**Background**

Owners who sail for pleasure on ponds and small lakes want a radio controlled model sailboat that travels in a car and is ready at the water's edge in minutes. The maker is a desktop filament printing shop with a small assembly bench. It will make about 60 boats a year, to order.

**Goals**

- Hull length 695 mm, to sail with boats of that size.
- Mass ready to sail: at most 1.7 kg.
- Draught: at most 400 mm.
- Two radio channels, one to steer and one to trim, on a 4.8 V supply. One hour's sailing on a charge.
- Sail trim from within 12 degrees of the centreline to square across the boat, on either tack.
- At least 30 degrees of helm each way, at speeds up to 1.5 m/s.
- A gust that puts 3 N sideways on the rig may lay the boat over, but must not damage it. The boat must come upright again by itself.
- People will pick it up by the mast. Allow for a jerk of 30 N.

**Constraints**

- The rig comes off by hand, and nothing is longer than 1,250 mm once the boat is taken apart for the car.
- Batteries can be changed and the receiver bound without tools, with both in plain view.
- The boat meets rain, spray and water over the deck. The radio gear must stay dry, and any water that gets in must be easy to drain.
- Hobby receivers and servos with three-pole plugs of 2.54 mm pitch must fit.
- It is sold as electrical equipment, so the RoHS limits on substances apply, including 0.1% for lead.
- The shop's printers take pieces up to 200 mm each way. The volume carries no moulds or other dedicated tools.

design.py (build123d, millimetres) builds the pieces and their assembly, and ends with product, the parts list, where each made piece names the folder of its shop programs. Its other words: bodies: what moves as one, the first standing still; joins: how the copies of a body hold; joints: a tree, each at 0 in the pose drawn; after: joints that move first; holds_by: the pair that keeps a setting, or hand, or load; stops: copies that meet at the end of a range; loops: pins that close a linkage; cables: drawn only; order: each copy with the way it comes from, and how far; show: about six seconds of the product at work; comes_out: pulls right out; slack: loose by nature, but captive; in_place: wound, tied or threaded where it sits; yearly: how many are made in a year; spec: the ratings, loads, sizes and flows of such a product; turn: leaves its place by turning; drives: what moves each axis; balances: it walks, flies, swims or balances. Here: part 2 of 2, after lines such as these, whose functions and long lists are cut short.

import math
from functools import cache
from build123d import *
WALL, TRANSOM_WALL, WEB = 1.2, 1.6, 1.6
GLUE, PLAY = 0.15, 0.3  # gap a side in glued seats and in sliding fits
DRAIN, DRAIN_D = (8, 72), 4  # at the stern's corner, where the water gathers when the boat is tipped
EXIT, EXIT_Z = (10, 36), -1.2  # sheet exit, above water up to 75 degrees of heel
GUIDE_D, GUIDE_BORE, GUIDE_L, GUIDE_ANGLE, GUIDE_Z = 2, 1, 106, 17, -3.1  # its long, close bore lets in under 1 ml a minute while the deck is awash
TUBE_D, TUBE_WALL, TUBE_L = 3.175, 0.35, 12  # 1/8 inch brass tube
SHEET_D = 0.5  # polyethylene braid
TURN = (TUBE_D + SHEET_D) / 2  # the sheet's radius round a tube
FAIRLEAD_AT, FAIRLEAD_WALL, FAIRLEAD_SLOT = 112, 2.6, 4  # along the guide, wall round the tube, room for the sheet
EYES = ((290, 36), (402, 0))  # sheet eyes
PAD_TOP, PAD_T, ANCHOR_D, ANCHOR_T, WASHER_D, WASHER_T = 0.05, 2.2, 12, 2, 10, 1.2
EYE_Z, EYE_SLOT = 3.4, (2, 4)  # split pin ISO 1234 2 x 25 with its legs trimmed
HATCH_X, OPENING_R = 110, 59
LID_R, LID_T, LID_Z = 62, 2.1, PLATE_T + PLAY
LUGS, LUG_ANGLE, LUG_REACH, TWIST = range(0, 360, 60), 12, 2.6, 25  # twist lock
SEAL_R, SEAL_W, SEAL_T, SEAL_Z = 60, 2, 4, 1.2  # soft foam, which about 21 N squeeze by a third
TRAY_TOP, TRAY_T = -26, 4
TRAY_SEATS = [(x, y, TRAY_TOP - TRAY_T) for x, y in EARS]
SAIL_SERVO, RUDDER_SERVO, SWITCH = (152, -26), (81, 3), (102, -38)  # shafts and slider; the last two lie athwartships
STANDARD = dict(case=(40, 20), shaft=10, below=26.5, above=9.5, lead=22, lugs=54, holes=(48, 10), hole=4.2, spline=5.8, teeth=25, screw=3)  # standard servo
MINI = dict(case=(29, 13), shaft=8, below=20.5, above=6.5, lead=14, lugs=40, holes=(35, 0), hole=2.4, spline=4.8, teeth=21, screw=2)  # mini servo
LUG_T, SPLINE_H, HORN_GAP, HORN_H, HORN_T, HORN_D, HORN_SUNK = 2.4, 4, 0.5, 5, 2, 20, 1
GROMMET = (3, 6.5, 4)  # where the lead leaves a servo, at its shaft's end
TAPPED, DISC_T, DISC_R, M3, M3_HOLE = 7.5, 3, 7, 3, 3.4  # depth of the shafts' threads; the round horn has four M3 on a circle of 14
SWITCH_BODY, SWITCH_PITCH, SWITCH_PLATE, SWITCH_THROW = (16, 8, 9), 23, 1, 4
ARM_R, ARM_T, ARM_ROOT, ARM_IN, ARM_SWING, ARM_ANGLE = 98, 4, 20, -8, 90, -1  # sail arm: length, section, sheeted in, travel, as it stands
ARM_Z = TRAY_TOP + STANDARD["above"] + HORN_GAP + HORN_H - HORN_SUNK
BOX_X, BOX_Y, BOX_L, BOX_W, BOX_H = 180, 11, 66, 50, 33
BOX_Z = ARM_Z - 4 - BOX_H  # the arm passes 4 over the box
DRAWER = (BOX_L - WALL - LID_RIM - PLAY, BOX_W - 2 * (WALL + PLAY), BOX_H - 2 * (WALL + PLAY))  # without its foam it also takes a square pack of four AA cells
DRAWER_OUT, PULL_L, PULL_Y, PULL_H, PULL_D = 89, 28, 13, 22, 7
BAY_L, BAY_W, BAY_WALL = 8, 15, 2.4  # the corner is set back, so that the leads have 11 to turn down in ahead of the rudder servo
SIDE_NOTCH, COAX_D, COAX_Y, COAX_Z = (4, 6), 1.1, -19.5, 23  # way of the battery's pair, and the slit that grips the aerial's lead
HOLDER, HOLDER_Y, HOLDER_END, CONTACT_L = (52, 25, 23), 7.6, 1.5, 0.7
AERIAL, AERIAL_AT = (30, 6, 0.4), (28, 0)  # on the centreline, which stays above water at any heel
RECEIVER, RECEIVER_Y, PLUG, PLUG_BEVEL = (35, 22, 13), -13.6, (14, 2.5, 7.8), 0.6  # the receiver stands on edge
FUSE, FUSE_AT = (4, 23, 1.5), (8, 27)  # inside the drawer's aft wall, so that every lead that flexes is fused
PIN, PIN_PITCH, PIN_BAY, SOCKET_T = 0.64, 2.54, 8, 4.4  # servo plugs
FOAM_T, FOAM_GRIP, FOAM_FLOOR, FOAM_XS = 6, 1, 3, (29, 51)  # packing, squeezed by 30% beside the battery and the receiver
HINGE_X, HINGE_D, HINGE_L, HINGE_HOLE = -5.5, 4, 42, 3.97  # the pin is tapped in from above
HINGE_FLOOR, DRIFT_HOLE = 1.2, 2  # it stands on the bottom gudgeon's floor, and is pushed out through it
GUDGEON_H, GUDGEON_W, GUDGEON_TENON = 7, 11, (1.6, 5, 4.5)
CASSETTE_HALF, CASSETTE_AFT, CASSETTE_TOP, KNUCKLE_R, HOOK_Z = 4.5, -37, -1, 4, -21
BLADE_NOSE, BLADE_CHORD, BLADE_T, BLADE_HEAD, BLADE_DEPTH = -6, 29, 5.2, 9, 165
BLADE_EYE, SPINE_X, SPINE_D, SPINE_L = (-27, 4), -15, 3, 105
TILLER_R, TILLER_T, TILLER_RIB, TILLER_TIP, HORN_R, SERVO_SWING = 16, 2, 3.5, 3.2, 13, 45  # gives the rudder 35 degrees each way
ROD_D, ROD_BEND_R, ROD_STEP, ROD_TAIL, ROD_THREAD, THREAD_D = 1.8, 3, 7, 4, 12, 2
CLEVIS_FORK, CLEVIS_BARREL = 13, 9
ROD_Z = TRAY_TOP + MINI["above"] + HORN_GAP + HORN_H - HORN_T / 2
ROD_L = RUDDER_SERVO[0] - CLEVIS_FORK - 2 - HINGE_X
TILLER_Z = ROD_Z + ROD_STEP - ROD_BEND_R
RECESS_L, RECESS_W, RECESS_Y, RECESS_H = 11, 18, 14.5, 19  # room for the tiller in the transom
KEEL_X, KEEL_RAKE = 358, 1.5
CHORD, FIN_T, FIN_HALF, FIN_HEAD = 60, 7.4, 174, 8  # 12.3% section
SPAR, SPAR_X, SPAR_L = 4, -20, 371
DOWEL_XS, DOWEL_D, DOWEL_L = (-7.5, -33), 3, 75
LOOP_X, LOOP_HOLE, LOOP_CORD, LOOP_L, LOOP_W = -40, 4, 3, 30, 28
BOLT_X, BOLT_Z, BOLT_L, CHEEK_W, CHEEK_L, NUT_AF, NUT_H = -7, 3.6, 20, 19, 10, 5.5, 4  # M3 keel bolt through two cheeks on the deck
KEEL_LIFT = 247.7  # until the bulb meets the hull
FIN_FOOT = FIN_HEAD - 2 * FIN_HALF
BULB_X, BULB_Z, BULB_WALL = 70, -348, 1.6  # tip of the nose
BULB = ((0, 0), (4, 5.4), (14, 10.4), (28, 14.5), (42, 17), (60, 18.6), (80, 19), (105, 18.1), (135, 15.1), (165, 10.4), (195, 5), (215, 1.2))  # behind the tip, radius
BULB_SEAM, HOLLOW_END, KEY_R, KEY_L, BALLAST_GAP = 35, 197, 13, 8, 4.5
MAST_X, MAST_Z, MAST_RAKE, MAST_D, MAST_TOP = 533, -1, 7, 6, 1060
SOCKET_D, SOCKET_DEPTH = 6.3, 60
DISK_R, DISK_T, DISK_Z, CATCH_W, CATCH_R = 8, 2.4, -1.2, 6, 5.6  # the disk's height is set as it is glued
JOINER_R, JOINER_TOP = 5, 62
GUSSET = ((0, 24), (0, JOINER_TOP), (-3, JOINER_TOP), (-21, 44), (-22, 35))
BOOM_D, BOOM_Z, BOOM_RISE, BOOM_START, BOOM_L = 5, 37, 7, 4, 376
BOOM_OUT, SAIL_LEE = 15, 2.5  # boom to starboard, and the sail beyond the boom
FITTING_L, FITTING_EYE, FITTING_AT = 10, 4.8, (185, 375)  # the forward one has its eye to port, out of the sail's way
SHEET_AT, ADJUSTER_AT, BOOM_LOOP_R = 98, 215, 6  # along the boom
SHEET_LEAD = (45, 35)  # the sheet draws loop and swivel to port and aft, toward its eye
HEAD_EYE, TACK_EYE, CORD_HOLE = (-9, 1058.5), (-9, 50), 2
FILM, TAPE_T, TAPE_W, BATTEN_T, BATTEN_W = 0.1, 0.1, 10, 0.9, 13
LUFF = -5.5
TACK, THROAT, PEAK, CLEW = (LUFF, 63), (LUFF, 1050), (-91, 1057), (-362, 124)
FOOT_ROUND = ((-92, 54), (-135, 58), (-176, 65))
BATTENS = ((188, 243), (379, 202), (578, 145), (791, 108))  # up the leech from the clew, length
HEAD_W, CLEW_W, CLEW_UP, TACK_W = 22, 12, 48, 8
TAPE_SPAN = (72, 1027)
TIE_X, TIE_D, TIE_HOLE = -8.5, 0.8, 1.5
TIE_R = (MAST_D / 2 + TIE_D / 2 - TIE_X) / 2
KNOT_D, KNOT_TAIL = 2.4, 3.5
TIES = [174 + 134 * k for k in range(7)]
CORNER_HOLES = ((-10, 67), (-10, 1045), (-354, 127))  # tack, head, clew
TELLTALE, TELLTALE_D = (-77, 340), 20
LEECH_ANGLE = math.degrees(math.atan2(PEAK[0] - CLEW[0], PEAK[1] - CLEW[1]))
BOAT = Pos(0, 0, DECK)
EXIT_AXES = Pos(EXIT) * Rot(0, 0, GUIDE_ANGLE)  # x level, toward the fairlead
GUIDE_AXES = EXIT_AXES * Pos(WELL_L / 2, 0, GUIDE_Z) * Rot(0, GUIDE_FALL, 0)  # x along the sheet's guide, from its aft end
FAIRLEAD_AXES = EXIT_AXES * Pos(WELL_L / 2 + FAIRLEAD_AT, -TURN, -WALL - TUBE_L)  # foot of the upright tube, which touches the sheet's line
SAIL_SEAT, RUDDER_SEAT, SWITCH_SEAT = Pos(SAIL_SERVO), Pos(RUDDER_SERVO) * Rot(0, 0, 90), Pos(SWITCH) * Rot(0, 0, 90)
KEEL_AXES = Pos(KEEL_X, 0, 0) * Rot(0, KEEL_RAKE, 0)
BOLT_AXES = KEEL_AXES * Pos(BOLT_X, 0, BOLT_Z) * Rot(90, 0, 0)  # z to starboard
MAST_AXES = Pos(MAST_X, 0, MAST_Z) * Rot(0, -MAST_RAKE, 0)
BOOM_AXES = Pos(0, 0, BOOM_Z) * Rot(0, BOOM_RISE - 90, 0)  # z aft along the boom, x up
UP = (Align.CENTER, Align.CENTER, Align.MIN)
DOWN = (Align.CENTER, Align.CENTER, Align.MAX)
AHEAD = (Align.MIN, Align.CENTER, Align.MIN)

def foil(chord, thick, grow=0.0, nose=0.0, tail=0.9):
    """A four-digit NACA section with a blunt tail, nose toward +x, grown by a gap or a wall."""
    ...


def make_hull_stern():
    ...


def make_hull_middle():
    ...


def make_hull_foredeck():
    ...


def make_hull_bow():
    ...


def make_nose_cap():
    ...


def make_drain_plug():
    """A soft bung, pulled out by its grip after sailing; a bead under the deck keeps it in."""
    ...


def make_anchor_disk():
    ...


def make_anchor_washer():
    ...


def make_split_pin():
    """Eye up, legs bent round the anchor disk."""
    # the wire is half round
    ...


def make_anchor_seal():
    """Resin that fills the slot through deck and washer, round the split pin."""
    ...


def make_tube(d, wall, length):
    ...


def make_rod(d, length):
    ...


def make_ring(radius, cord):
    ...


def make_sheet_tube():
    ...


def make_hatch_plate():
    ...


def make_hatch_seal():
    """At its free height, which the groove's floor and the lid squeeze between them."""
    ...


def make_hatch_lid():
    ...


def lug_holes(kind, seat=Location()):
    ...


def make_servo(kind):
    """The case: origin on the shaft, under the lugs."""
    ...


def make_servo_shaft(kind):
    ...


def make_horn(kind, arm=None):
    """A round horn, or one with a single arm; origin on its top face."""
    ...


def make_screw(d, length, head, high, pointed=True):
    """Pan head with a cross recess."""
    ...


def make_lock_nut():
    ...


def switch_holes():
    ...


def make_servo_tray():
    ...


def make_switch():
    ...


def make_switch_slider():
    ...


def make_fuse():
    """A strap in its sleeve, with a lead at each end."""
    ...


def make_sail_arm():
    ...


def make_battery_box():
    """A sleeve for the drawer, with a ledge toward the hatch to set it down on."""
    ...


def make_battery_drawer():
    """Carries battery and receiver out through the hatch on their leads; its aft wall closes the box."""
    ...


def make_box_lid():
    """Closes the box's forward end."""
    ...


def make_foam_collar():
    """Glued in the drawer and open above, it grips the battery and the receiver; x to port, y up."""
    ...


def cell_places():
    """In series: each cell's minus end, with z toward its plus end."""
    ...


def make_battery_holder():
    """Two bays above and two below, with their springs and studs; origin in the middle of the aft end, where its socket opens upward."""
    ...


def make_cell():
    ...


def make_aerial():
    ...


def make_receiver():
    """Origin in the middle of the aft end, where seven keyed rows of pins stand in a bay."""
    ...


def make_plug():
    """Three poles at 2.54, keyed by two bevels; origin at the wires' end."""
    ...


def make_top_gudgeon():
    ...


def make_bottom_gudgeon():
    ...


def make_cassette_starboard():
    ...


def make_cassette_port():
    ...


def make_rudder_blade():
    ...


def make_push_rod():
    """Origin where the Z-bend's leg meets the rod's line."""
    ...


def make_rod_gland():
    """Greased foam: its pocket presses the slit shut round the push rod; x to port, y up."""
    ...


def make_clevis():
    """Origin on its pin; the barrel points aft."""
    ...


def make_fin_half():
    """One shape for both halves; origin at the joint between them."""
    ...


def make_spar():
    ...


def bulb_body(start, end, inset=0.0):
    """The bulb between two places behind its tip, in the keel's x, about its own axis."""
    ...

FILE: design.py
def fin_saddle():
    """The block in the bulb that seats the fin's foot."""
    floor = FIN_FOOT - BULB_Z - BULB_WALL
    with BuildPart() as saddle:
        with BuildSketch(Plane.XZ):
            Polygon((2, floor), (16, floor + 14), (-CHORD - 2, floor + 14), (-CHORD - 2, floor), align=None)
        extrude(amount=FIN_T / 2 + BULB_WALL, both=True)
    return saddle.part


def make_bulb_body():
    seam, tail = BULB_X - BULB_SEAM, BULB[-1][0]
    with BuildPart() as bulb:
        add(bulb_body(BULB_SEAM, tail))
        add(bulb_body(BULB_SEAM + KEY_L / 2, HOLLOW_END, BULB_WALL) - fin_saddle(), mode=Mode.SUBTRACT)
        with BuildSketch(Plane.YZ.offset(seam)):
            Circle(KEY_R + GLUE)
        extrude(amount=-KEY_L / 2, mode=Mode.SUBTRACT)
        extrude(Pos(0, 0, FIN_FOOT - BULB_Z) * foil(CHORD, FIN_T, GLUE), amount=20, mode=Mode.SUBTRACT)
        with Locations((SPAR_X, 0, 0)):
            Box(4 * SPAR + 2 * GLUE, SPAR + 2 * GLUE, 10, align=UP, mode=Mode.SUBTRACT)
    return bulb.part


def make_bulb_nose():
    seam = BULB_X - BULB_SEAM
    with BuildPart() as nose:
        add(bulb_body(0, BULB_SEAM))
        # seat of the key, and a hollow that prints without support
        with BuildSketch():
            Polygon((seam, 0), (seam + 30, 0), (seam + 20, 8), (seam + KEY_L / 2 + 2, KEY_R - 1.5), (seam + KEY_L / 2, KEY_R + GLUE), (seam, KEY_R + GLUE), align=None)
        revolve(axis=Axis.X, mode=Mode.SUBTRACT)
    return nose.part


def make_bulb_key():
    with BuildPart() as key:
        Cylinder(KEY_R, KEY_L)
        chamfer(key.edges().filter_by(GeomType.CIRCLE), 0.5)
        with Locations((0, 0, KEY_L / 2)):
            Hole(KEY_R - 2, KEY_L - 2)
    return key.part


def make_ballast():
    """Steel shot and resin, as they set in the bulb: fine shot is tapped into the gaps of the coarse, and resin seals both against water."""
    with BuildPart() as ballast:
        add(bulb_body(BULB_SEAM + KEY_L / 2, HOLLOW_END, BULB_WALL + 0.02))
        split(bisect_by=Plane.YZ.offset(BULB_X - BULB_SEAM - BALLAST_GAP), keep=Keep.BOTTOM)
        add(fin_saddle(), mode=Mode.SUBTRACT)
        with Locations((SPAR_X, 0, FIN_HEAD - SPAR_L - BULB_Z)):
            Box(4 * SPAR, SPAR, 40, align=UP, mode=Mode.SUBTRACT)
    return ballast.part


def make_keel_loop():
    """Lies on the deck; origin where it passes through the fin."""
    with BuildPart() as loop:
        with BuildLine() as path:
            FilletPolyline((0, -LOOP_W / 2), (0, LOOP_W / 2), (-LOOP_L, LOOP_W / 2), (-LOOP_L, -LOOP_W / 2), radius=9, close=True)
        with BuildSketch(Plane.XZ):
            Circle(LOOP_CORD / 2)
        sweep(path=path.line)
    return loop.part


# ---------------------------------------------------------------- rig


def make_mast_disk():
    with BuildPart() as disk:
        Cylinder(DISK_R, DISK_T, align=UP)
        with Locations((CATCH_R - 0.4, 0, 0)):
            Box(DISK_R, CATCH_W + 1, DISK_T, align=AHEAD, mode=Mode.SUBTRACT)
        Hole(MAST_D / 2 + GLUE)
    return disk.part


def make_joiner():
    foot = DISK_Z + DISK_T
    with BuildPart() as joiner:
        with Locations((0, 0, foot)):
            Cylinder(JOINER_R, JOINER_TOP - foot, align=UP)
        with BuildSketch(Plane.XZ):
            Polygon(*GUSSET, align=None)
        extrude(amount=BOOM_D / 2 + 1.5, both=True)
        Hole(MAST_D / 2 + GLUE)
        with Locations(BOOM_AXES * Pos(0, 0, BOOM_START)):
            Cylinder(BOOM_D / 2 + GLUE, 25, align=UP, mode=Mode.SUBTRACT)
        with Locations(Plane.XZ), Locations(TACK_EYE):
            Hole(CORD_HOLE / 2)
    return joiner.part


def make_masthead():
    """Origin on the mast's top."""
    eye = (HEAD_EYE[0], HEAD_EYE[1] - MAST_TOP)
    with BuildPart() as head:
        with Locations((0, 0, 2)):
            Cylinder(MAST_D / 2 + 1.4, 14, align=DOWN)
        with BuildSketch(Plane.XZ):
            Polygon((0, 2), (eye[0] - 3, 2), (eye[0] - 3, -4), (0, -6), align=None)
        extrude(amount=1.5, both=True)
        Cylinder(MAST_D / 2 + GLUE, 12, align=DOWN, mode=Mode.SUBTRACT)
        with Locations(Plane.XZ), Locations(eye):
            Hole(CORD_HOLE / 2)
    return head.part


def make_boom_fitting():
    with BuildPart() as fitting:
        with BuildSketch():
            Circle(BOOM_D / 2 + 1.4)
            with Locations((FITTING_EYE / 2, 0)):
                SlotCenterToCenter(FITTING_EYE, 4.2)
            Circle(BOOM_D / 2 + GLUE, mode=Mode.SUBTRACT)
            with Locations((FITTING_EYE, 0)):
                Circle(CORD_HOLE / 2, mode=Mode.SUBTRACT)
        extrude(amount=FITTING_L / 2, both=True)
    return fitting.part


def make_cord_adjuster():
    with BuildPart() as adjuster:
        with BuildSketch():
            SlotOverall(15, 5)
            with GridLocations(5, 0, 3, 1):
                Circle(0.8, mode=Mode.SUBTRACT)
        extrude(amount=0.8, both=True)
    return adjuster.part


def make_snap_swivel():
    """Clip, barrel and eye along -z; origin in the clip."""
    with BuildPart() as swivel:
        with Locations(Plane.XZ), Locations((0, 0), (0, -12)):
            Torus(2, 0.3)
        with Locations((0, 0, -6)):
            Cylinder(0.5, 8)
            Cylinder(1.4, 4.5)
    return swivel.part


def sail_plan():
    """The sail in the flat: x forward from the mast's axis, y up the mast."""
    with BuildSketch() as plan:
        with BuildLine():
            Polyline(FOOT_ROUND[0], TACK, THROAT, PEAK, CLEW, FOOT_ROUND[2])
            ThreePointArc(*FOOT_ROUND)
        make_face()
        with Locations(*CORNER_HOLES, *[(TIE_X, z) for z in TIES]):
            Circle(TIE_HOLE / 2, mode=Mode.SUBTRACT)
    return plan.sketch


def make_sail():
    """Cut flat: the wind gives it its belly."""
    with BuildPart() as sail:
        extrude(sail_plan(), amount=FILM, dir=(0, 0, 1))
    return sail.part


def make_luff_tape():
    with BuildPart() as tape:
        with BuildSketch():
            with Locations((LUFF, TAPE_SPAN[0])):
                Rectangle(TAPE_W, TAPE_SPAN[1] - TAPE_SPAN[0], align=(Align.MAX, Align.MIN))
            with Locations(*[(TIE_X, z) for z in TIES]):
                Circle(TIE_HOLE / 2, mode=Mode.SUBTRACT)
        extrude(amount=TAPE_T)
    return tape.part


def make_luff_tie():
    """A loose loop round the mast, with its reef knot and two trimmed tails to starboard."""
    with BuildPart() as tie:
        Torus(TIE_R, TIE_D / 2)
        with Locations((0, TIE_R)):
            Sphere(KNOT_D / 2)
            with Locations(Rot(-40, 0, 0), Rot(-140, 0, 0)):
                Cylinder(TIE_D / 2, KNOT_TAIL, align=UP)
    return tie.part


def stiffener(*bands):
    """A printed corner: bands (from, to, width) along the sail's edges."""
    with BuildPart() as corner:
        with BuildSketch() as plan:
            for a, b, width in bands:
                way = Vector(b) - Vector(a)
                with Locations(Pos(a) * Rot(0, 0, math.degrees(math.atan2(way.Y, way.X)))):
                    Rectangle(way.length, 2 * width, align=(Align.MIN, Align.CENTER))
            add(sail_plan(), mode=Mode.INTERSECT)
            fillet(plan.face().outer_wire().vertices(), 1.5)
        extrude(amount=BATTEN_T, dir=(0, 0, 1))
    return corner.part


def up_the_leech(distance):
    return Pos(CLEW) * Rot(0, 0, -LEECH_ANGLE) * Pos(0, distance)


def make_head_corner():
    return stiffener(((LUFF + 5, THROAT[1] - 0.4), (PEAK[0] - 12, PEAK[1] + 1), HEAD_W))


def make_tack_corner():
    return stiffener((TACK, FOOT_ROUND[0], TACK_W))


def make_clew_corner():
    return stiffener((CLEW, FOOT_ROUND[2], CLEW_W), (CLEW, up_the_leech(CLEW_UP).position, CLEW_W))


def make_batten(k):
    with BuildPart() as batten:
        Box(BATTENS[k][1], BATTEN_W, BATTEN_T, align=AHEAD)
        fillet(batten.edges().filter_by(Axis.Z), 1)
    return batten.part


def make_batten_a():
    return make_batten(0)


def make_batten_b():
    return make_batten(1)


def make_batten_c():
    return make_batten(2)


def make_batten_d():
    return make_batten(3)


def make_telltale_dot():
    with BuildPart() as dot:
        Cylinder(TELLTALE_D / 2, TAPE_T, align=UP)
    return dot.part


# ---------------------------------------------------------------- places

HATCH = BOAT * Pos(HATCH_X, 0, 0)
ANCHORS = [BOAT * Pos(x, y, 0) for x, y in EYES]
TRAY = BOAT * Pos(0, 0, TRAY_TOP)
ARM = BOAT * Pos(*SAIL_SERVO, ARM_Z) * Rot(0, 0, ARM_ANGLE)
HORN = BOAT * Pos(*RUDDER_SERVO, ROD_Z + HORN_T / 2)
BOX = BOAT * Pos(BOX_X, BOX_Y, BOX_Z)
STOWAGE = BOX * Pos(0, 0, WALL)
PACKED = STOWAGE * Pos(DRAWER[0] - WALL, 0, WALL + FOAM_FLOOR)
PACK = PACKED * Pos(-HOLDER[0], HOLDER_Y, HOLDER[2] / 2)
RADIO = PACKED * Pos(-RECEIVER[0], RECEIVER_Y, RECEIVER[1] / 2) * Rot(90, 0, 0)
STRIP = BOAT * Pos(*AERIAL_AT, -WALL)
FUSED = STOWAGE * Pos(WALL, *FUSE_AT) * Rot(0, -90, 0)
PLUGS = [RADIO * Pos(PIN_BAY - PLUG[0], (4 - channel) * PIN_PITCH) for channel in (1, 3, 6)] + [PACK * Pos(-SOCKET_T / 2, 0, PLUG[0] - PIN_BAY) * Rot(0, 0, 90) * Rot(0, 90, 0)]
OUTLET, GUIDE, FAIRLEAD = BOAT * EXIT_AXES, BOAT * GUIDE_AXES, BOAT * FAIRLEAD_AXES
BOLT = BOAT * BOLT_AXES
RUDDER = BOAT * Pos(HINGE_X, 0, 0)
ROD = RUDDER * Pos(0, TILLER_R, ROD_Z)
CLEVIS = BOAT * Pos(RUDDER_SERVO[0], TILLER_R, ROD_Z)
KEEL = BOAT * KEEL_AXES
FIN = KEEL * Pos(0, 0, FIN_HEAD - FIN_HALF)
BULB_AT = KEEL * Pos(0, 0, BULB_Z)
LOOP = BOAT * Pos(KEEL_X + LOOP_X, 0, LOOP_CORD / 2)
RIG = BOAT * MAST_AXES * Rot(0, 0, BOOM_OUT)
BOOM = RIG * BOOM_AXES
SAIL = RIG * Rot(0, 0, SAIL_LEE) * Rot(90, 0, 0) * Pos(0, 0, -FILM / 2)
LEE = SAIL * Pos(0, 0, FILM)
BOOM_LOOP = BOOM * Rot(0, 0, -SHEET_LEAD[0]) * Pos(BOOM_D / 2 + TIE_D / 2 - BOOM_LOOP_R, 0, SHEET_AT)
SWIVEL = BOOM_LOOP * Pos(-BOOM_LOOP_R, 0, 0) * Rot(0, 90 + SHEET_LEAD[1], 0) * Pos(0, 0, -1.3)
BOOM_SIDE = BOOM * Rot(0, 0, 90)  # x to port
ADJUSTER = BOOM_SIDE * Pos(FITTING_EYE + 1, 0, ADJUSTER_AT) * Rot(0, 90, 0) * Rot(90, 0, 0)

if __name__ == "__main__":
    tray_screw, servo_screw = make_screw(2.9, 13, 5.5, 2.4), make_screw(2.9, 9.5, 5.5, 2.4)
    arm_screw = make_screw(M3, 6, 5.6, 2.4, False)
    small_screw, switch_screw = make_screw(2.2, 9.5, 4.2, 1.8), make_screw(2.2, 6.5, 4.2, 1.8)
    anchor_disk, anchor_washer, split_pin, anchor_seal = make_anchor_disk(), make_anchor_washer(), make_split_pin(), make_anchor_seal()
    fin_half, spar, dowel = make_fin_half(), make_spar(), make_rod(DOWEL_D, DOWEL_L)
    plug, boom_fitting, luff_tape, tie = make_plug(), make_boom_fitting(), make_luff_tape(), make_luff_tie()
    foam_collar, cell, sheet_tube = make_foam_collar(), make_cell(), make_sheet_tube()
    assembly = Compound(children=[
        BOAT * make_hull_stern(),  # Hull stern-1
        BOAT * make_hull_middle(),  # Hull middle-1
        BOAT * make_hull_foredeck(),  # Hull foredeck-1
        BOAT * make_hull_bow(),  # Hull bow-1
        BOAT * make_nose_cap(),  # Nose cap-1
        BOAT * Pos(DRAIN) * make_drain_plug(),  # Drain plug-1
        *[place * Pos(0, 0, PAD_TOP - PAD_T) * anchor_disk for place in ANCHORS],  # Anchor disk
        *[place * split_pin for place in ANCHORS],  # Split pin
        *[place * Pos(0, 0, PAD_TOP) * anchor_washer for place in ANCHORS],  # Anchor washer
        *[place * anchor_seal for place in ANCHORS],  # Anchor seal
        OUTLET * Pos(0, TUBE_L / 2, EXIT_Z) * Rot(90, 0, 0) * sheet_tube,  # Sheet tube-1
        FAIRLEAD * sheet_tube,  # Sheet tube-2
        GUIDE * Rot(0, 90, 0) * make_tube(GUIDE_D, (GUIDE_D - GUIDE_BORE) / 2, GUIDE_L),  # Sheet guide-1
        HATCH * make_hatch_plate(),  # Hatch plate-1
        HATCH * Pos(0, 0, (SEAL_Z + LID_Z - SEAL_T) / 2) * make_hatch_seal(),  # Hatch seal-1
        HATCH * make_hatch_lid(),  # Hatch lid-1
        TRAY * make_servo_tray(),  # Servo tray-1
        *[BOAT * Pos(x, y, z + TRAY_T) * tray_screw for x, y, z in TRAY_SEATS],  # Tray screw
        TRAY * SAIL_SEAT * make_servo(STANDARD),  # Sail servo-1
        TRAY * SAIL_SEAT * Rot(0, 0, ARM_ANGLE) * make_servo_shaft(STANDARD),  # Sail servo shaft-1
        *[TRAY * hole * Pos(0, 0, LUG_T) * servo_screw for hole in lug_holes(STANDARD, SAIL_SEAT)],  # Servo screw
        ARM * Pos(0, 0, HORN_SUNK) * make_horn(STANDARD),  # Round horn-1
        ARM * make_sail_arm(),  # Sail arm-1
        *[ARM * hole * Pos(0, 0, ARM_T) * arm_screw for hole in PolarLocations(DISC_R, 4).locations],  # Disc screw
        ARM * Pos(0, 0, HORN_SUNK) * arm_screw,  # Arm screw-1
        TRAY * RUDDER_SEAT * make_servo(MINI),  # Rudder servo-1
        TRAY * Pos(RUDDER_SERVO) * make_servo_shaft(MINI),  # Rudder servo shaft-1
        *[TRAY * hole * Pos(0, 0, LUG_T) * small_screw for hole in lug_holes(MINI, RUDDER_SEAT)],  # Small screw
        HORN * make_horn(MINI, HORN_R),  # Rudder horn-1
        HORN * make_screw(2, 6, 4, 1.6, False),  # Horn screw-1
        TRAY * SWITCH_SEAT * make_switch(),  # Switch-1
        TRAY * SWITCH_SEAT * Pos(SWITCH_THROW / 2, 0) * make_switch_slider(),  # Switch slider-1
        *[TRAY * hole * Pos(0, 0, SWITCH_PLATE) * switch_screw for hole in switch_holes()],  # Switch screw
        FUSED * make_fuse(),  # Fuse-1
        BOX * make_battery_box(),  # Battery box-1
        BOX * Pos(BOX_L - WALL, 0, BOX_H / 2) * Location(Plane.YZ) * make_box_lid(),  # Box lid-1
        STOWAGE * make_battery_drawer(),  # Battery drawer-1
        *[STOWAGE * Pos(x, 0, WALL) * Location(Plane.YZ) * foam_collar for x in FOAM_XS],  # Foam collar
        PACK * make_battery_holder(),  # Battery holder-1
        *[PACK * place * cell for place in cell_places()],  # Cell
        STRIP * make_aerial(),  # Aerial-1
        RADIO * make_receiver(),  # Receiver-1
        *[place * plug for place in PLUGS],  # Plug
        RUDDER * Pos(0, 0, -GUDGEON_H) * make_top_gudgeon(),  # Top gudgeon-1
        RUDDER * Pos(0, 0, -HINGE_L) * make_bottom_gudgeon(),  # Bottom gudgeon-1
        RUDDER * Pos(0, 0, HINGE_FLOOR - HINGE_L) * make_rod(HINGE_D, HINGE_L),  # Hinge pin-1
        RUDDER * make_cassette_starboard(),  # Cassette starboard-1
        RUDDER * make_cassette_port(),  # Cassette port-1
        RUDDER * make_rudder_blade(),  # Rudder blade-1
        RUDDER * Pos(SPINE_X, 0, BLADE_HEAD - SPINE_L) * make_rod(SPINE_D, SPINE_L),  # Rudder spine-1
        ROD * make_push_rod(),  # Push rod-1
        BOAT * Pos(RECESS_L + WALL, RECESS_Y, ROD_Z) * Location(Plane.YZ) * make_rod_gland(),  # Rod gland-1
        CLEVIS * make_clevis(),  # Clevis-1
        *[FIN * Rot(turn, 0, 0) * fin_half for turn in (0, 180)],  # Fin half
        *[FIN * Pos(x, 0, -DOWEL_L / 2) * dowel for x in DOWEL_XS],  # Fin dowel
        *[KEEL * Pos(SPAR_X + (k - 1.5) * SPAR, 0, FIN_HEAD) * spar for k in range(4)],  # Fin spar
        BULB_AT * make_bulb_body(),  # Bulb body-1
        BULB_AT * make_ballast(),  # Ballast-1
        BULB_AT * Pos(BULB_X - BULB_SEAM, 0, 0) * Rot(0, 90, 0) * make_bulb_key(),  # Bulb key-1
        BULB_AT * make_bulb_nose(),  # Bulb nose-1
        LOOP * make_keel_loop(),  # Keel loop-1
        BOLT * Pos(0, 0, CHEEK_W / 2) * make_screw(M3, BOLT_L, 5.6, 2.4, False),  # Keel bolt-1
        BOLT * Pos(0, 0, NUT_H - CHEEK_W / 2) * Rot(180, 0, 0) * make_lock_nut(),  # Keel nut-1
        RIG * Pos(0, 0, -SOCKET_DEPTH) * make_tube(MAST_D, 1, MAST_TOP + SOCKET_DEPTH),  # Mast-1
        RIG * Pos(0, 0, DISK_Z) * make_mast_disk(),  # Mast disk-1
        RIG * make_joiner(),  # Joiner-1
        RIG * Pos(0, 0, MAST_TOP) * make_masthead(),  # Masthead-1
        BOOM * Pos(0, 0, BOOM_START) * make_tube(BOOM_D, 1, BOOM_L),  # Boom-1
        *[place * Pos(0, 0, z) * boom_fitting for place, z in zip((BOOM_SIDE, BOOM), FITTING_AT)],  # Boom fitting
        ADJUSTER * make_cord_adjuster(),  # Cord adjuster-1
        BOOM_LOOP * make_ring(BOOM_LOOP_R, TIE_D),  # Boom loop-1
        SWIVEL * make_snap_swivel(),  # Snap swivel-1
        SAIL * make_sail(),  # Sail-1
        *[SAIL * Pos(0, 0, z) * luff_tape for z in (FILM, -TAPE_T)],  # Luff tape
        LEE * make_head_corner(),  # Head corner-1
        LEE * make_tack_corner(),  # Tack corner-1
        LEE * make_clew_corner(),  # Clew corner-1
        LEE * up_the_leech(BATTENS[0][0]) * make_batten_a(),  # Batten A-1
        LEE * up_the_leech(BATTENS[1][0]) * make_batten_b(),  # Batten B-1
        LEE * up_the_leech(BATTENS[2][0]) * make_batten_c(),  # Batten C-1
        LEE * up_the_leech(BATTENS[3][0]) * make_batten_d(),  # Batten D-1
        LEE * Pos(TELLTALE) * make_telltale_dot(),  # Telltale dot-1
        *[SAIL * Pos(TIE_X + TIE_R, z, FILM / 2) * Rot(90, 0, 0) * tie for z in TIES],  # Luff tie
    ])

# ---------------------------------------------------------------- product


def point(place, x=0, y=0, z=0):
    return [round(v, 3) for v in (place * Pos(x, y, z)).position]


def way(place, x, y, z):
    return [round(v, 6) for v in (place * Pos(x, y, z)).position - place.position]


def copies(name, count):
    return [f"{name}-{k + 1}" for k in range(count)]


def made(name, finish, material="ASA", **more):
    return {name: {"folder": name.lower().replace(" ", "_"), "material": material, "finish": finish, **more}}


def bought(name, what, finish, material, grams, **more):
    return {name: {"bought": what, "finish": finish, "material": material, "grams": grams, **more}}


def screw(name, size):
    return {name: {"bought": size, "finish": "stainless steel", "material": "stainless steel 304"}}


def tapped(kind, pitch):
    top = kind["above"] + SPLINE_H
    return [{"male": False, "d": kind["screw"], "pitch": pitch, "from": [0, 0, top], "to": [0, 0, top - TAPPED]}]


def cable(d, finish, corners, bend):
    """Straight runs between corners (body, point), each rounded over the length bend."""
    spots = [Vector(*p) for _, p in corners]
    through = []
    for k, (a, b) in enumerate(zip(spots, spots[1:])):
        along, back = (b - a).normalized(), min(bend, (0.48 if 0 < k < len(spots) - 2 else 0.9) * (b - a).length)
        through.append([corners[k][0], list(a + along * (back if k else 0)), list(along)])
        through.append([corners[k + 1][0], list(b - along * (back if k < len(spots) - 2 else 0)), list(along)])
    return {"d": d, "finish": finish, "through": through}


def lead(colours, *corners):
    """The cores of a lead, side by side, through corners in the hull's sizes; at the first they spread to the poles of their plug."""
    spots = [Vector(point(BOAT, *corner)) for corner in corners]
    across = [(b - a).cross(Vector(Z)).normalized() if len(colours) > 1 else Vector() for a, b in zip(spots[:1] + spots, spots[1:] + spots[-1:])]
    across = [across[0] * PIN_PITCH, *(side * (CORE + 0.1) for side in across[1:])]
    return [cable(CORE, f"{colour} plastic", [("hull", list(p + side * (k - (len(colours) - 1) / 2))) for p, side in zip(spots, across)], 6) for k, colour in enumerate(colours)]


def aboard(place, x=0, y=0, z=0):
    """A point in the hull's sizes."""
    return point(BOAT.inverse() * place, x, y, z)


def stowed(end, drop, reach, wide):
    """A lead's way from its end in the drawer: out of the notch, down at x = drop, and round a bight in the bilge, which lets the drawer come out."""
    _, y, z = end
    return [end, (drop, y, z), (drop - 4, y, BILGE + 7), (drop - 4, y + wide, BILGE), (reach, y + wide, BILGE)]


def switch_lug(x, y):
    """A core's way from below to a lug under the switch."""
    return [aboard(TRAY * SWITCH_SEAT, x, y, -SWITCH_BODY[2] - below) for below in (10, 0)]


def fuse_end(side):
    """Where a core lies on an end of the fuse."""
    return aboard(FUSED, 0, side * (FUSE[1] / 2 - 1.5), -FUSE[2] - CORE / 2)

def grommet(kind, seat, *ahead):
    """Points in line with a servo's grommet, so far ahead of it."""
    return [aboard(TRAY * seat, kind["case"][0] / 2 - kind["shaft"] + GROMMET[0] + x, 0, -kind["lead"]) for x in ahead]


def on(body, place, *spots):
    return [(body, point(place, *spot)) for spot in spots]


def round_fairlead():
    """The sheet's corner at the fairlead, between two points that keep its bend to the tube's radius."""
    x, y, _ = point(FAIRLEAD.inverse() * ARM, *SHEET_KNOT)
    wrap = math.asin(TURN / math.hypot(x, y)) - math.atan2(y, x)
    lap, z = TURN * math.tan(wrap / 2), aboard(GUIDE, FAIRLEAD_AT)[2] + WALL + TUBE_L
    return on("hull", FAIRLEAD, (lap + 2 * lap * math.cos(wrap), TURN - 2 * lap * math.sin(wrap), z), (lap, TURN, z), (-lap, TURN, z))


GREEN, WHITE, RED, NAVY, BLACK, GREY, YELLOW = (f"{colour} plastic" for colour in ("#3fc573", "#f4f4f2", "#9c2430", "#18234a", "#15171f", "#b4bcc0", "#f0b437"))
CARBON, BRAID, FOAM = "carbon fibre", "#d0607c plastic", "dark grey foam"
SAIL_SERVO_NAME = "waterproof standard servo with metal gears, 40 x 20 x 40 over its 25T spline, 4.8 V, 1.6 N m, 2 A stalled"
RUDDER_SERVO_NAME = "mini servo 29 x 13 x 31, 4.8 V, 0.25 N m, 21T spline"
SWITCH_NAME = "slide switch of a receiver harness, 6 V 3 A"
GUDGEONS = ["Top gudgeon-1", "Bottom gudgeon-1"]
BATTEN_NAMES = ["Batten A", "Batten B", "Batten C", "Batten D"]
ON_SAIL = ["Head corner-1", "Tack corner-1", "Clew corner-1", *(f"{name}-1" for name in BATTEN_NAMES), "Telltale dot-1"]
SERVO_CORES = ("orange", "red", "brown")  # pulse, plus, minus: at the receiver, every plug has its minus to port
MAST_WAY, KEEL_WAY, BOOM_WAY, LEE_WAY = way(RIG, 0, 0, 1), way(KEEL, 0, 0, 1), way(BOOM, 0, 0, 1), way(SAIL, 0, 0, 1)
CORE, BILGE, NOTCH_Y = 1.3, -54, BOX_Y + RECEIVER_Y  # the leads' spare length lies under the drawer's lane
BOLT_OUT = 360 * BOLT_L / 0.5
SHEET_KNOT = (ARM_R, 0, ARM_T + 1)
X, Y, Z = [1, 0, 0], [0, 1, 0], [0, 0, 1]


def against(direction):
    return [-v for v in direction]


def put(names, direction, travel):
    return {"put": [names] if isinstance(names, str) else names, "from": direction, "travel": travel}


def anchored(section, k):
    return {"group": section, "steps": [
        {"put": [f"Hull {section}-1"]},
        {"group": f"anchor {k}", "steps": [{"put": [f"Anchor disk-{k}"]}, put(f"Split pin-{k}", X, 12)]},  # its legs are bent once it is in
        {"put": [f"@anchor {k}"], "path": [[0, 0, -12], [-130, 0, 0]]},
        put(f"Anchor washer-{k}", Z, 10), {"put": [f"Anchor seal-{k}"], "in_place": "poured"}]}


product = {
    "name": "Radio controlled sailboat",
    "yearly": 60,
    "pieces": {
        **made("Hull stern", GREEN), **made("Hull middle", GREEN), **made("Hull foredeck", GREEN), **made("Hull bow", GREEN), **made("Nose cap", GREEN),
        **made("Anchor disk", GREEN), **made("Anchor washer", GREEN), **made("Sheet tube", "brass", "brass C260"),
        **made("Hatch plate", GREEN), **made("Hatch lid", WHITE),
        **made("Servo tray", WHITE), **made("Sail arm", RED), **made("Battery box", WHITE), **made("Box lid", WHITE), **made("Battery drawer", WHITE),
        **made("Foam collar", FOAM, "foam"), **made("Hatch seal", FOAM, "foam"), **made("Rod gland", FOAM, "foam"),  # soft closed-cell EPDM
        **made("Top gudgeon", RED), **made("Bottom gudgeon", RED), **made("Cassette starboard", WHITE), **made("Cassette port", WHITE), **made("Rudder blade", RED),
        **made("Push rod", "stainless steel", "stainless steel 304", threads=[{"male": True, "d": THREAD_D, "pitch": 0.4, "from": [ROD_L, 0, 0], "to": [ROD_L - ROD_THREAD, 0, 0]}]),
        **made("Fin half", GREY), **made("Bulb body", YELLOW), **made("Bulb key", YELLOW), **made("Bulb nose", YELLOW),
        **made("Mast disk", NAVY), **made("Joiner", NAVY), **made("Masthead", NAVY), **made("Boom fitting", NAVY), **made("Cord adjuster", NAVY),
        **made("Sail", "#66797a plastic", "PET", flexible=True),  # metallised polyester film
        **made("Luff tape", BLACK, "PET", flexible=True), **made("Telltale dot", "#d6e05a plastic", "PET"),
        **made("Head corner", BLACK, flexible=True), **made("Tack corner", BLACK, flexible=True), **made("Clew corner", BLACK, flexible=True),
        **made("Batten A", BLACK, flexible=True), **made("Batten B", BLACK, flexible=True), **made("Batten C", BLACK, flexible=True), **made("Batten D", BLACK, flexible=True),
        **bought("Split pin", "split pin ISO 1234 2 x 25, A2", "stainless steel", "stainless steel 304", 0.5),
        **bought("Drain plug", "silicone bung with a pull grip, for a 4 mm hole", "clear", "silicone", 0.2),
        **bought("Sheet guide", f"nylon guide tube {GUIDE_D} x {GUIDE_BORE} x {GUIDE_L}", WHITE, "PA6", 0.3),
        **bought("Anchor seal", "epoxy resin", "clear", "epoxy resin", 0.02),
        **screw("Tray screw", "TAPPING 2.9x13"), **screw("Servo screw", "TAPPING 2.9x9.5"), **screw("Small screw", "TAPPING 2.2x9.5"), **screw("Switch screw", "TAPPING 2.2x6.5"),
        **screw("Arm screw", "ISO7045 M3x6"), **screw("Disc screw", "ISO7045 M3x6"), **screw("Horn screw", "ISO7045 M2x6"),
        **screw("Keel bolt", f"ISO7045 M3x{BOLT_L}"), **screw("Keel nut", "ISO10511 M3"),
        **bought("Sail servo", SAIL_SERVO_NAME, BLACK, "ABS", 59),
        **bought("Sail servo shaft", SAIL_SERVO_NAME, "stainless steel", "stainless steel 304", 1.3, threads=tapped(STANDARD, 0.5)),
        **bought("Round horn", "round aluminium servo horn 20 mm, 25T, four M3", "aluminium", "aluminium 6061-T6", 2.5,
                 threads=[{"male": False, "d": M3, "pitch": 0.5, "from": point(hole), "to": point(hole, z=-DISC_T)} for hole in PolarLocations(DISC_R, 4).locations]),
        **bought("Rudder servo", RUDDER_SERVO_NAME, BLACK, "ABS", 19.5),
        **bought("Rudder servo shaft", RUDDER_SERVO_NAME, WHITE, "acetal (POM)", 0.5, threads=tapped(MINI, 0.4)),
        **bought("Rudder horn", "single arm servo horn, 21T", WHITE, "PA6", 0.4),
        **bought("Clevis", "nylon snap clevis M2", WHITE, "PA6", 0.3, flexible=True,
                 threads=[{"male": False, "d": THREAD_D, "pitch": 0.4, "from": [-CLEVIS_FORK - CLEVIS_BARREL, 0, 0], "to": [-CLEVIS_FORK, 0, 0]}]),
        **bought("Switch", SWITCH_NAME, BLACK, "ABS", 5), **bought("Switch slider", SWITCH_NAME, RED, "ABS", 0.3),
        **bought("Fuse", "resettable strap fuse 12 V, holds 3 A, trips at 6 A, sleeved", RED, "PVC", 0.3),
        **bought("Battery holder", "battery holder for four cells in series, with contact springs and a 3 pole socket", BLACK, "ABS", 8),
        "Cell": {"bought": "CELL AAA", "finish": "#2c62b0 paint", "grams": 13},  # NiMH, 1.2 V 800 mAh
        **bought("Aerial", "self-adhesive strip aerial 2.4 GHz", "copper", "copper", 0.5),
        **bought("Receiver", "receiver 2.4 GHz, 6 channels, 3.3 to 10 V, keyed sockets, splash-proof", BLACK, "ABS", 8),
        **bought("Plug", "servo plug, 3 poles at 2.54 mm, 3 A", BLACK, "PA6", 0.5),
        **bought("Hinge pin", "pultruded carbon rod 4 x 42", BLACK, CARBON, 0.8),
        **bought("Rudder spine", "pultruded carbon rod 3 x 105", BLACK, CARBON, 1.1),
        **bought("Fin dowel", "pultruded carbon rod 3 x 75", BLACK, CARBON, 0.8),
        **bought("Fin spar", f"pultruded square carbon rod 4 x 4 x {SPAR_L}", BLACK, CARBON, 9.2),
        **bought("Mast", f"pultruded carbon tube 6 x 4 x {MAST_TOP + SOCKET_DEPTH}", BLACK, CARBON, 27),
        **bought("Boom", f"pultruded carbon tube 5 x 3 x {BOOM_L}", BLACK, CARBON, 7.3),
        **bought("Ballast", "steel shot 540 g (390 g of 3 mm balls, 150 g of 0.3 mm cut wire), potted in epoxy resin", "dark grey paint", "mild steel S235", 561),  # shot and resin are bought apart and set as one in the bulb
        **bought("Keel loop", "polyethylene cord 3 mm, 150 long", WHITE, "cord", 0.7),  # its knot takes the last 50 mm
        **bought("Luff tie", "braided cord 0.8 mm, tied in a loop", BRAID, "cord", 0.05),
        **bought("Boom loop", "braided cord 0.8 mm, tied in a loop", BRAID, "cord", 0.05),  # hitched round the boom, slid to trim the sheet, then glued
        **bought("Snap swivel", "fishing swivel with clip, size 14", "stainless steel", "stainless steel 304", 0.2),  # its upper ring is a clip that opens, and snaps on the boom loop
    },
    "bodies": {
        "hull": ["Hull stern-1"],
        "lid": ["Hatch lid-1"],
        "slider": ["Switch slider-1"],
        "arm": ["Sail servo shaft-1", "Round horn-1", "Sail arm-1", *copies("Disc screw", 4), "Arm screw-1"],
        "bolt": ["Keel bolt-1"],
        "horn": ["Rudder servo shaft-1", "Rudder horn-1", "Horn screw-1"],
        "rod": ["Push rod-1", "Clevis-1"],
        "cassette": ["Cassette starboard-1", "Cassette port-1"],
        "blade": ["Rudder blade-1", "Rudder spine-1"],
        "keel": [*copies("Fin half", 2), *copies("Fin dowel", 2), *copies("Fin spar", 4), "Bulb body-1", "Ballast-1", "Bulb key-1", "Bulb nose-1", "Keel loop-1"],
        # the adjuster slides 22 mm along the outhaul and holds by its friction
        "rig": ["Mast-1", "Mast disk-1", "Joiner-1", "Masthead-1", "Boom-1", *copies("Boom fitting", 2), "Cord adjuster-1", "Boom loop-1", "Snap swivel-1"],
        "sail": ["Sail-1", *copies("Luff tape", 2), *ON_SAIL, *copies("Luff tie", len(TIES))],
    },
    "joins": [
        *([a, b, "glue"] for a, b in (
            ("Hull stern-1", "Hull middle-1"), ("Hull middle-1", "Hull foredeck-1"), ("Hull foredeck-1", "Hull bow-1"), ("Hull bow-1", "Nose cap-1"),
            ("Anchor disk-1", "Hull middle-1"), ("Anchor washer-1", "Hull middle-1"), ("Split pin-1", "Anchor disk-1"),
            ("Anchor disk-2", "Hull foredeck-1"), ("Anchor washer-2", "Hull foredeck-1"), ("Split pin-2", "Anchor disk-2"),
            ("Sheet tube-1", "Hull stern-1"), ("Sheet tube-2", "Hull stern-1"), ("Hatch plate-1", "Hull stern-1"), ("Top gudgeon-1", "Hull stern-1"), ("Bottom gudgeon-1", "Hull stern-1"),
            ("Anchor seal-1", "Hull middle-1"), ("Anchor seal-2", "Hull foredeck-1"), ("Sheet guide-1", "Hull stern-1"), ("Keel nut-1", "Hull middle-1"), ("Fuse-1", "Battery drawer-1"),
            ("Battery box-1", "Hull middle-1"), ("Box lid-1", "Battery box-1"), ("Foam collar-1", "Battery drawer-1"), ("Foam collar-2", "Battery drawer-1"),
            ("Aerial-1", "Hull stern-1"),
            ("Cassette port-1", "Cassette starboard-1"), ("Rudder spine-1", "Rudder blade-1"),
            ("Fin half-1", "Fin half-2"), ("Bulb body-1", "Fin half-2"), ("Ballast-1", "Bulb body-1"),
            ("Bulb key-1", "Bulb body-1"), ("Bulb nose-1", "Bulb key-1"), ("Bulb nose-1", "Bulb body-1"),
            ("Mast disk-1", "Mast-1"), ("Joiner-1", "Mast-1"), ("Joiner-1", "Mast disk-1"), ("Masthead-1", "Mast-1"), ("Boom-1", "Joiner-1"),
            ("Boom fitting-1", "Boom-1"), ("Boom fitting-2", "Boom-1"))),
        *([rod, half, "glue"] for rod in copies("Fin dowel", 2) + copies("Fin spar", 4) for half in copies("Fin half", 2)),
        *([spar, "Ballast-1", "glue"] for spar in copies("Fin spar", 4)),
        *([piece, "Sail-1", "glue"] for piece in ON_SAIL + copies("Luff tape", 2)),  # self-adhesive, or laid on with double-sided tape
        ["Hatch seal-1", "Hatch plate-1", "glue"], ["Rod gland-1", "Hull stern-1", "glue"],  # by their adhesive backs
        *(["Hinge pin-1", eye, "press"] for eye in GUDGEONS),
        # these come apart by hand: the drawer holds by its studs, the bung by its neck, plugs by their contact springs, battery and receiver by the foam
        ["Battery drawer-1", "Battery box-1", "snap"], ["Drain plug-1", "Hull stern-1", "press"],
        *([plug, "Receiver-1", "press"] for plug in copies("Plug", 3)),
        ["Plug-4", "Battery holder-1", "press"],
        *([collar, piece, "clamp"] for collar in copies("Foam collar", 2) for piece in ("Battery holder-1", "Receiver-1")),
        *([tie, "Sail-1", "tie"] for tie in copies("Luff tie", len(TIES))),
        ["Boom loop-1", "Boom-1", "tie"], ["Keel loop-1", "Fin half-1", "tie"],
    ],
    "joints": [
        # The wind swings the rig out on either tack as far as the sheet lets it: 8 degrees with the sail arm in, 90 with it out.
        # The sheet only pulls, so it is no couple and no stop; unclipped, the rig turns all round and lifts out facing backward
        {"name": "rig", "type": "hinge", "on": "hull", "moves": "rig", "at": point(RIG, z=-SOCKET_DEPTH / 2), "axis": MAST_WAY, "holds_by": "load"},
        # in a tack the sail crosses the boom on its ties, as far as the outhaul lets it; its lashings keep it at its height
        {"name": "sail", "type": "hinge", "on": "rig", "moves": "sail", "at": point(RIG, z=TIES[3]), "axis": MAST_WAY, "range": [-2 * SAIL_LEE, 0], "holds_by": "load", "slack": True},
        {"name": "sail arm", "type": "hinge", "on": "hull", "moves": "arm", "at": point(TRAY, *SAIL_SERVO, STANDARD["above"] - 3), "axis": Z, "range": [ARM_IN - ARM_ANGLE, ARM_IN + ARM_SWING - ARM_ANGLE]},
        {"name": "rudder servo", "type": "hinge", "on": "hull", "moves": "horn", "at": point(TRAY, *RUDDER_SERVO, MINI["above"] - 3), "axis": Z, "range": [-SERVO_SWING, SERVO_SWING]},
        {"name": "clevis", "type": "hinge", "on": "horn", "moves": "rod", "at": point(CLEVIS), "axis": Z},
        {"name": "rudder", "type": "hinge", "on": "hull", "moves": "cassette", "at": point(RUDDER, z=-HINGE_L / 2), "axis": Z},  # 35 degrees each way, through the push rod
        # the shock cord holds the blade down, and is unhooked to lift it
        {"name": "blade", "type": "slide", "on": "cassette", "moves": "blade", "at": point(RUDDER, SPINE_X, 0, -HINGE_L / 2), "axis": Z, "range": [0, BLADE_DEPTH], "comes_out": True},
        # the bolt locks the keel both ways; with the bolt out, a hand raises the keel by its loop, and once that is untied it comes out downward
        {"name": "keel bolt", "type": "screw", "on": "hull", "moves": "bolt", "at": point(BOLT, z=NUT_H - CHEEK_W / 2 - 1), "axis": against(Y), "pitch": 0.5, "range": [0, BOLT_OUT], "comes_out": True},
        {"name": "keel", "type": "slide", "on": "hull", "moves": "keel", "at": point(KEEL, SPAR_X, 0, -40), "axis": KEEL_WAY, "range": [0, KEEL_LIFT],
         "after": {"keel bolt": BOLT_OUT}, "holds_by": "hand"},
        # at the end of its twist the lid lifts off
        {"name": "hatch", "type": "hinge", "on": "hull", "moves": "lid", "at": point(HATCH, z=1), "axis": Z, "range": [0, TWIST], "holds_by": ["Hatch seal-1", "Hatch lid-1"]},
        {"name": "switch", "type": "slide", "on": "hull", "moves": "slider", "at": point(TRAY, *SWITCH), "axis": Y, "range": [-SWITCH_THROW, 0], "holds_by": ["Switch-1", "Switch slider-1"]},
    ],
    "loops": [{"between": ["cassette", "rod"], "at": point(RUDDER, 0, TILLER_R, TILLER_Z), "axis": Z}],
    "stops": [
        {"joint": "blade", "at": 0, "between": ["Rudder blade-1", "Cassette port-1"]},
        {"joint": "keel", "at": 0, "between": ["Keel loop-1", "Hull middle-1"]},
        {"joint": "keel", "at": KEEL_LIFT, "between": ["Bulb body-1", "Hull middle-1"]},
        {"joint": "hatch", "at": 0, "between": ["Hatch lid-1", "Hatch plate-1"]},
        {"joint": "hatch", "at": TWIST, "between": ["Hatch lid-1", "Hatch plate-1"]},
    ],
    "drives": [  # hobby servos are sold by their stall torque; they bear about a third of it for long
        {"joint": "sail arm", "by": ["Sail servo-1", "Sail servo shaft-1"], "rated": 0.53, "peak": 1.6, "speed": 330, "brake": False},
        {"joint": "rudder servo", "by": ["Rudder servo-1", "Rudder servo shaft-1"], "rated": 0.08, "peak": 0.25, "speed": 400, "brake": False},
    ],
    "balances": True,  # it floats
    # One rail: 4.8 V from four NiMH cells, 2.7 A with both servos stalled, on 0.33 mm2 cores and 3 A plugs; the fuse is there for a short circuit.
    #   battery holder -> Plug-4 -> fuse (in the red core) -> switch (two poles, both closed with the slider to port; the only stop) -> Plug-3 in channel 6 of the receiver
    #   channel 1 -> Plug-1 -> rudder servo (minus, plus, pulse); its driver and potentiometer are in its case
    #   channel 3 -> Plug-2 -> sail servo (minus, plus, pulse); its driver and potentiometer are in its case
    #   the aerial lies under the aft deck on the centreline, away from the carbon
    # The leads' spare length lies in the bilge, under the drawer's lane; the aerial's has the most, so that it is never the one to go taut.
    "cables": [
        *lead(SERVO_CORES, *stowed(aboard(PLUGS[0]), 150, 108, 14), (94, 17.5, BILGE + 2), (RUDDER_SERVO[0], 17.5, BILGE + 3), *grommet(MINI, RUDDER_SEAT, 5, 0)),
        *lead(SERVO_CORES, *stowed(aboard(PLUGS[1]), 156, 128, 20), (128, 30, BILGE), (173, 30, BILGE), (173, -14, BILGE), *grommet(STANDARD, SAIL_SEAT, 8, 0)),
        *lead(["red"], *stowed(aboard(PLUGS[2]), 164, 100, 11), (100, -20, BILGE + 2), *switch_lug(0, 2)),
        *lead(["black"], *stowed(aboard(PLUGS[2], z=-PIN_PITCH), 162, 107, 7), (107, -28, BILGE + 5), *switch_lug(0, -2)),
        *lead(["red"], aboard(PLUGS[3]), aboard(PLUGS[3], -5.2), fuse_end(1)),
        *lead(["red"], fuse_end(-1), *stowed((BOX_X + 3.3, NOTCH_Y, -20.8), 146, 96, -8), (96, -31, BILGE + 9), *switch_lug(6, 2)),
        *lead(["black"], aboard(PLUGS[3], z=-PIN_PITCH), aboard(PLUGS[3], -7, 0, -PIN_PITCH), *stowed((BOX_X + 4.6, NOTCH_Y - 1.5, -19), 143, 104, -8), (104, -22, BILGE + 4), *switch_lug(6, -2)),
        cable(COAX_D, "grey plastic", on("hull", BOAT, aboard(RADIO, 0, 8, 5.2), *stowed(aboard(STOWAGE, 2 * BAY_L, COAX_Y, COAX_Z), 138, 84, 9), (54, 0, -47), (AERIAL_AT[0] + 23, 0, -2.5))
              + on("hull", STRIP, (AERIAL[0] / 2, 0, -1.3)), 6),
        # the sheet: from the arm round the fairlead, through its guide, round the tube at the exit, over the hatch, through both eyes to the swivel
        cable(SHEET_D, "light grey plastic", on("arm", ARM, (ARM_R, 0, 0), SHEET_KNOT) + round_fairlead()
              + on("hull", OUTLET, (-TURN, 0, EXIT_Z - TURN), (-TURN, 0, EXIT_Z + TURN), (3, 0, EXIT_Z + TURN + 0.2))
              + on("hull", BOAT, (HATCH_X - 55, EXIT[1], LID_Z + LID_T + 0.4), (HATCH_X + 55, EXIT[1], LID_Z + LID_T + 0.4), (*EYES[0], EYE_Z), (EYES[1][0] + 2, EYES[1][1], EYE_Z))
              + on("rig", SWIVEL, (0, 0, -13.4)), TURN),
        # outhaul: from the clew through both boom fittings and back to its adjuster
        cable(0.5, BRAID, on("sail", SAIL, CORNER_HOLES[2]) + on("rig", BOOM, (FITTING_EYE + 4, 0, FITTING_AT[1] + 9), (FITTING_EYE, 0, FITTING_AT[1] + 7), (FITTING_EYE, 0, FITTING_AT[1] - 8))
              + on("rig", BOOM_SIDE, (FITTING_EYE, 0, ADJUSTER_AT + 20)) + on("rig", ADJUSTER, (-5, 0, 2), (-5, 0, -2), (0, 0, -2), (0, 0, 2))
              + on("rig", BOOM_SIDE, (FITTING_EYE, 0, FITTING_AT[0] + 10), (FITTING_EYE, 0, FITTING_AT[0] - 8), (FITTING_EYE + 4, 0, FITTING_AT[0] - 8), (FITTING_EYE + 4, 0, FITTING_AT[0] + 10))
              + on("rig", ADJUSTER, (5, 0, 0)), 1.6),
        # lashings of the head and the tack
        cable(0.5, BRAID, on("rig", RIG, (HEAD_EYE[0], 0, HEAD_EYE[1]), (HEAD_EYE[0], -3.5, HEAD_EYE[1])) + on("sail", SAIL, (*CORNER_HOLES[1], 3), (*CORNER_HOLES[1], -3))
              + on("rig", RIG, (HEAD_EYE[0], 3.5, HEAD_EYE[1]), (HEAD_EYE[0], 0, HEAD_EYE[1])), 1.6),
        cable(0.5, BRAID, on("rig", RIG, (TACK_EYE[0], 0, TACK_EYE[1]), (TACK_EYE[0], -6, TACK_EYE[1])) + on("sail", SAIL, (*CORNER_HOLES[0], 3), (*CORNER_HOLES[0], -3))
              + on("rig", RIG, (TACK_EYE[0], 6, TACK_EYE[1]), (TACK_EYE[0], 0, TACK_EYE[1])), 1.6),
        # telltale yarn
        cable(1, BLACK, on("sail", LEE * Pos(TELLTALE), (-8, 0, 0.7), (-24, -6, 2), (-32, -36, 2), (-27, -62, 2)), 12),
        # shock cord from the blade's head round the cassette's hook, stretched by half
        cable(1.5, "white rubber", on("blade", RUDDER, (BLADE_EYE[0], 0, BLADE_EYE[1]), (BLADE_EYE[0], -8, BLADE_EYE[1])) + on("cassette", RUDDER, (CASSETTE_AFT - 1.2, -8, HOOK_Z - 0.8), (CASSETTE_AFT - 1.2, 8, HOOK_Z - 0.8))
              + on("blade", RUDDER, (BLADE_EYE[0], 8, BLADE_EYE[1]), (BLADE_EYE[0], 0, BLADE_EYE[1])), 4.5),
    ],
    "order": [
        {"put": ["Hull stern-1"]}, put("Rod gland-1", X, 10),
        put("Sheet guide-1", way(GUIDE, -1, 0, 0), GUIDE_L + 20), put("Sheet tube-1", Z, 10),
        {"put": ["Sheet tube-2"], "path": [[0, 0, -TUBE_L - 2], [80, -10, 0]]},
        {"put": ["Aerial-1"], "path": [[0, 0, -5], [HATCH_X - AERIAL_AT[0], 0, 0], [0, 0, 20]]},
        {"group": "midships", "steps": [
            anchored("middle", 1), {"put": ["@middle"]},
            {"group": "box", "steps": [{"put": ["Battery box-1"]}, put("Box lid-1", X, 10)]}, put("@box", against(X), BOX_L),
            put("Keel nut-1", Y, 10)]},
        put("@midships", X, 30),
        anchored("foredeck", 2), put("@foredeck", X, 20),
        put("Hull bow-1", X, 20), put("Nose cap-1", X, 15),
        {"group": "tray", "steps": [
            {"put": ["Servo tray-1"]},
            put(["Sail servo-1", "Sail servo shaft-1"], Y, 45), put(copies("Servo screw", 4), Z, 15),
            {"put": ["Rudder servo-1", "Rudder servo shaft-1"], "path": [[17, 0, 0], [0, 0, 30]]}, put(copies("Small screw", 2), Z, 15),
            put(["Switch-1", "Switch slider-1"], Z, 15), put(copies("Switch screw", 2), Z, 12)]},
        {"put": ["@tray"], "path": [[0, 0, 6], [-11, 11, 0], [0, 0, 55]]},
        put(copies("Tray screw", 2), Z, 40),
        {"group": "rudder", "steps": [
            {"put": ["Cassette starboard-1"]},
            {"group": "blade", "steps": [{"put": ["Rudder blade-1"]}, put("Rudder spine-1", Z, SPINE_L + 5)]},
            put("@blade", Y, 20), put("Cassette port-1", Y, 30),
            put(GUDGEONS, X, 25), put("Hinge pin-1", Z, 60),
            {"put": ["Push rod-1"], "turn": {"at": point(RUDDER, -ROD_BEND_R, TILLER_R, TILLER_Z), "axis": Y, "angle": 90}, "from": against(Z), "travel": 12}]},
        put("@rudder", against(X), ROD_L + 10),
        put("Clevis-1", X, 15), put("Rudder horn-1", Z, 25),  # the clevis is screwed on to centre the rudder, then spread and snapped over the horn
        put("Horn screw-1", Z, 25),
        {"group": "arm", "steps": [{"put": ["Round horn-1"]}, put("Sail arm-1", Z, 10), put(copies("Disc screw", 4), Z, 12)]},
        {"put": ["@arm"], "path": [[0, 0, 4], [-86.5, 26, 0], [0, 0, 20]]},
        put("Arm screw-1", Z, 25),
        put("Hatch plate-1", Z, 10), put("Hatch seal-1", Z, 10),
        {"group": "keel", "steps": [
            {"put": ["Fin half-2"]}, put(copies("Fin dowel", 2), KEEL_WAY, 45), put("Fin half-1", KEEL_WAY, 45), put("Bulb body-1", against(KEEL_WAY), 20),
            *(put(spar, KEEL_WAY, SPAR_L + 5) for spar in copies("Fin spar", 4)),
            {"put": ["Ballast-1"], "in_place": "poured"},
            put("Bulb key-1", way(KEEL, 1, 0, 0), 12), put("Bulb nose-1", way(KEEL, 1, 0, 0), 12)]},
        put("@keel", against(KEEL_WAY), 95),
        {"put": ["Keel loop-1"], "in_place": "tied"}, put("Keel bolt-1", against(Y), BOLT_L + 5),
        {"group": "rig", "steps": [
            {"put": ["Mast-1"]}, put("Joiner-1", against(MAST_WAY), 130), put("Mast disk-1", against(MAST_WAY), 70), put("Masthead-1", MAST_WAY, 20),
            put("Boom-1", BOOM_WAY, 25), put("Boom fitting-1", BOOM_WAY, 260), put("Boom fitting-2", BOOM_WAY, 20),
            put("Cord adjuster-1", against(LEE_WAY), 15),  # threaded on the outhaul
            {"group": "sail", "steps": [{"put": ["Sail-1"]}, put("Luff tape-1", LEE_WAY, 10), put("Luff tape-2", against(LEE_WAY), 10), put(ON_SAIL, LEE_WAY, 10)]},
            put("@sail", LEE_WAY, 20),
            {"put": copies("Luff tie", len(TIES)), "in_place": "tied"},
            put("Snap swivel-1", against(LEE_WAY), 15), {"put": ["Boom loop-1"], "in_place": "tied"}]},
        {"put": ["@rig"], "turn": {"at": point(RIG), "axis": MAST_WAY, "angle": 180 - BOOM_OUT}, "from": MAST_WAY, "travel": SOCKET_DEPTH + 15},
        {"group": "drawer", "steps": [  # it is loaded and plugged up outside the hull
            {"put": ["Battery drawer-1"]}, put(copies("Foam collar", 2), Z, 35), put("Fuse-1", Z, 10),
            {"group": "radio", "steps": [{"put": ["Receiver-1"]}, put(copies("Plug", 3), against(X), 15)]}, put("@radio", Z, 35),
            {"group": "battery", "steps": [{"put": ["Battery holder-1"]}, put(["Cell-1", "Cell-2"], Z, 15), put(["Cell-3", "Cell-4"], against(Z), 15), put("Plug-4", Z, 15)]},
            put("@battery", Z, 35)]},
        {"put": ["@drawer"], "path": [[-DRAWER_OUT, 0, 0], [0, 0, 60]]},
        put("Drain plug-1", Z, 10),
        {"put": ["Hatch lid-1"], "turn": {"at": point(HATCH), "axis": Z, "angle": TWIST}, "from": Z, "travel": 12},
    ],
    "show": [
        {"move": {"rudder servo": 35, "sail arm": 83, "rig": 75}, "seconds": 1.4},
        {"move": {"rudder servo": -35, "sail arm": -7, "rig": -7}, "seconds": 1.3},
        {"move": {"rudder servo": -45, "rig": -23, "sail": -2 * SAIL_LEE}, "seconds": 0.6},
        {"move": {"rudder servo": -20, "sail arm": 83, "rig": -105}, "seconds": 1.3},
        {"move": {"rudder servo": 45, "sail arm": 0, "rig": -30}, "seconds": 1.2},
        {"move": {"rudder servo": 0, "rig": 0, "sail": 0}, "seconds": 0.7},
    ],
    "spec": {
        "grams": 1380,
        "volts": 4.8,
        "work": [{"drive": "rudder servo", "by": "motor", "out": "rudder", "travel": 70, "newtons": 70, "rated": 250}],
        "loads": [  # the gust that lays the boat over, a jerk as it is lifted by the mast, both servos stalled (on arm, fairlead and horn), full helm at 1.5 m/s, and the keel as the boat is jerked out of the water
            {"on": "Mast-1", "newtons": 3, "way": against(Y), "at": point(RIG, z=480)},
            {"on": "Mast-1", "newtons": 30, "way": MAST_WAY, "at": point(RIG, z=100)},
            {"on": "Sail arm-1", "newtons": 16.3, "way": way(ARM, 0, 1, 0), "at": point(ARM, ARM_R)},
            {"on": "Sheet tube-2", "newtons": 30, "way": way(FAIRLEAD * Rot(0, 0, -29), 0, -1, 0), "at": point(FAIRLEAD, z=TUBE_L / 2)},
            {"on": "Rudder horn-1", "newtons": 19, "way": X, "at": point(CLEVIS)},
            {"on": "Rudder blade-1", "newtons": 4, "way": Y, "at": point(RUDDER, SPINE_X, 0, -100)},
            {"on": "Bulb body-1", "newtons": 25, "way": against(KEEL_WAY), "at": point(KEEL, SPAR_X, 0, BULB_Z)},
        ],
    },
}
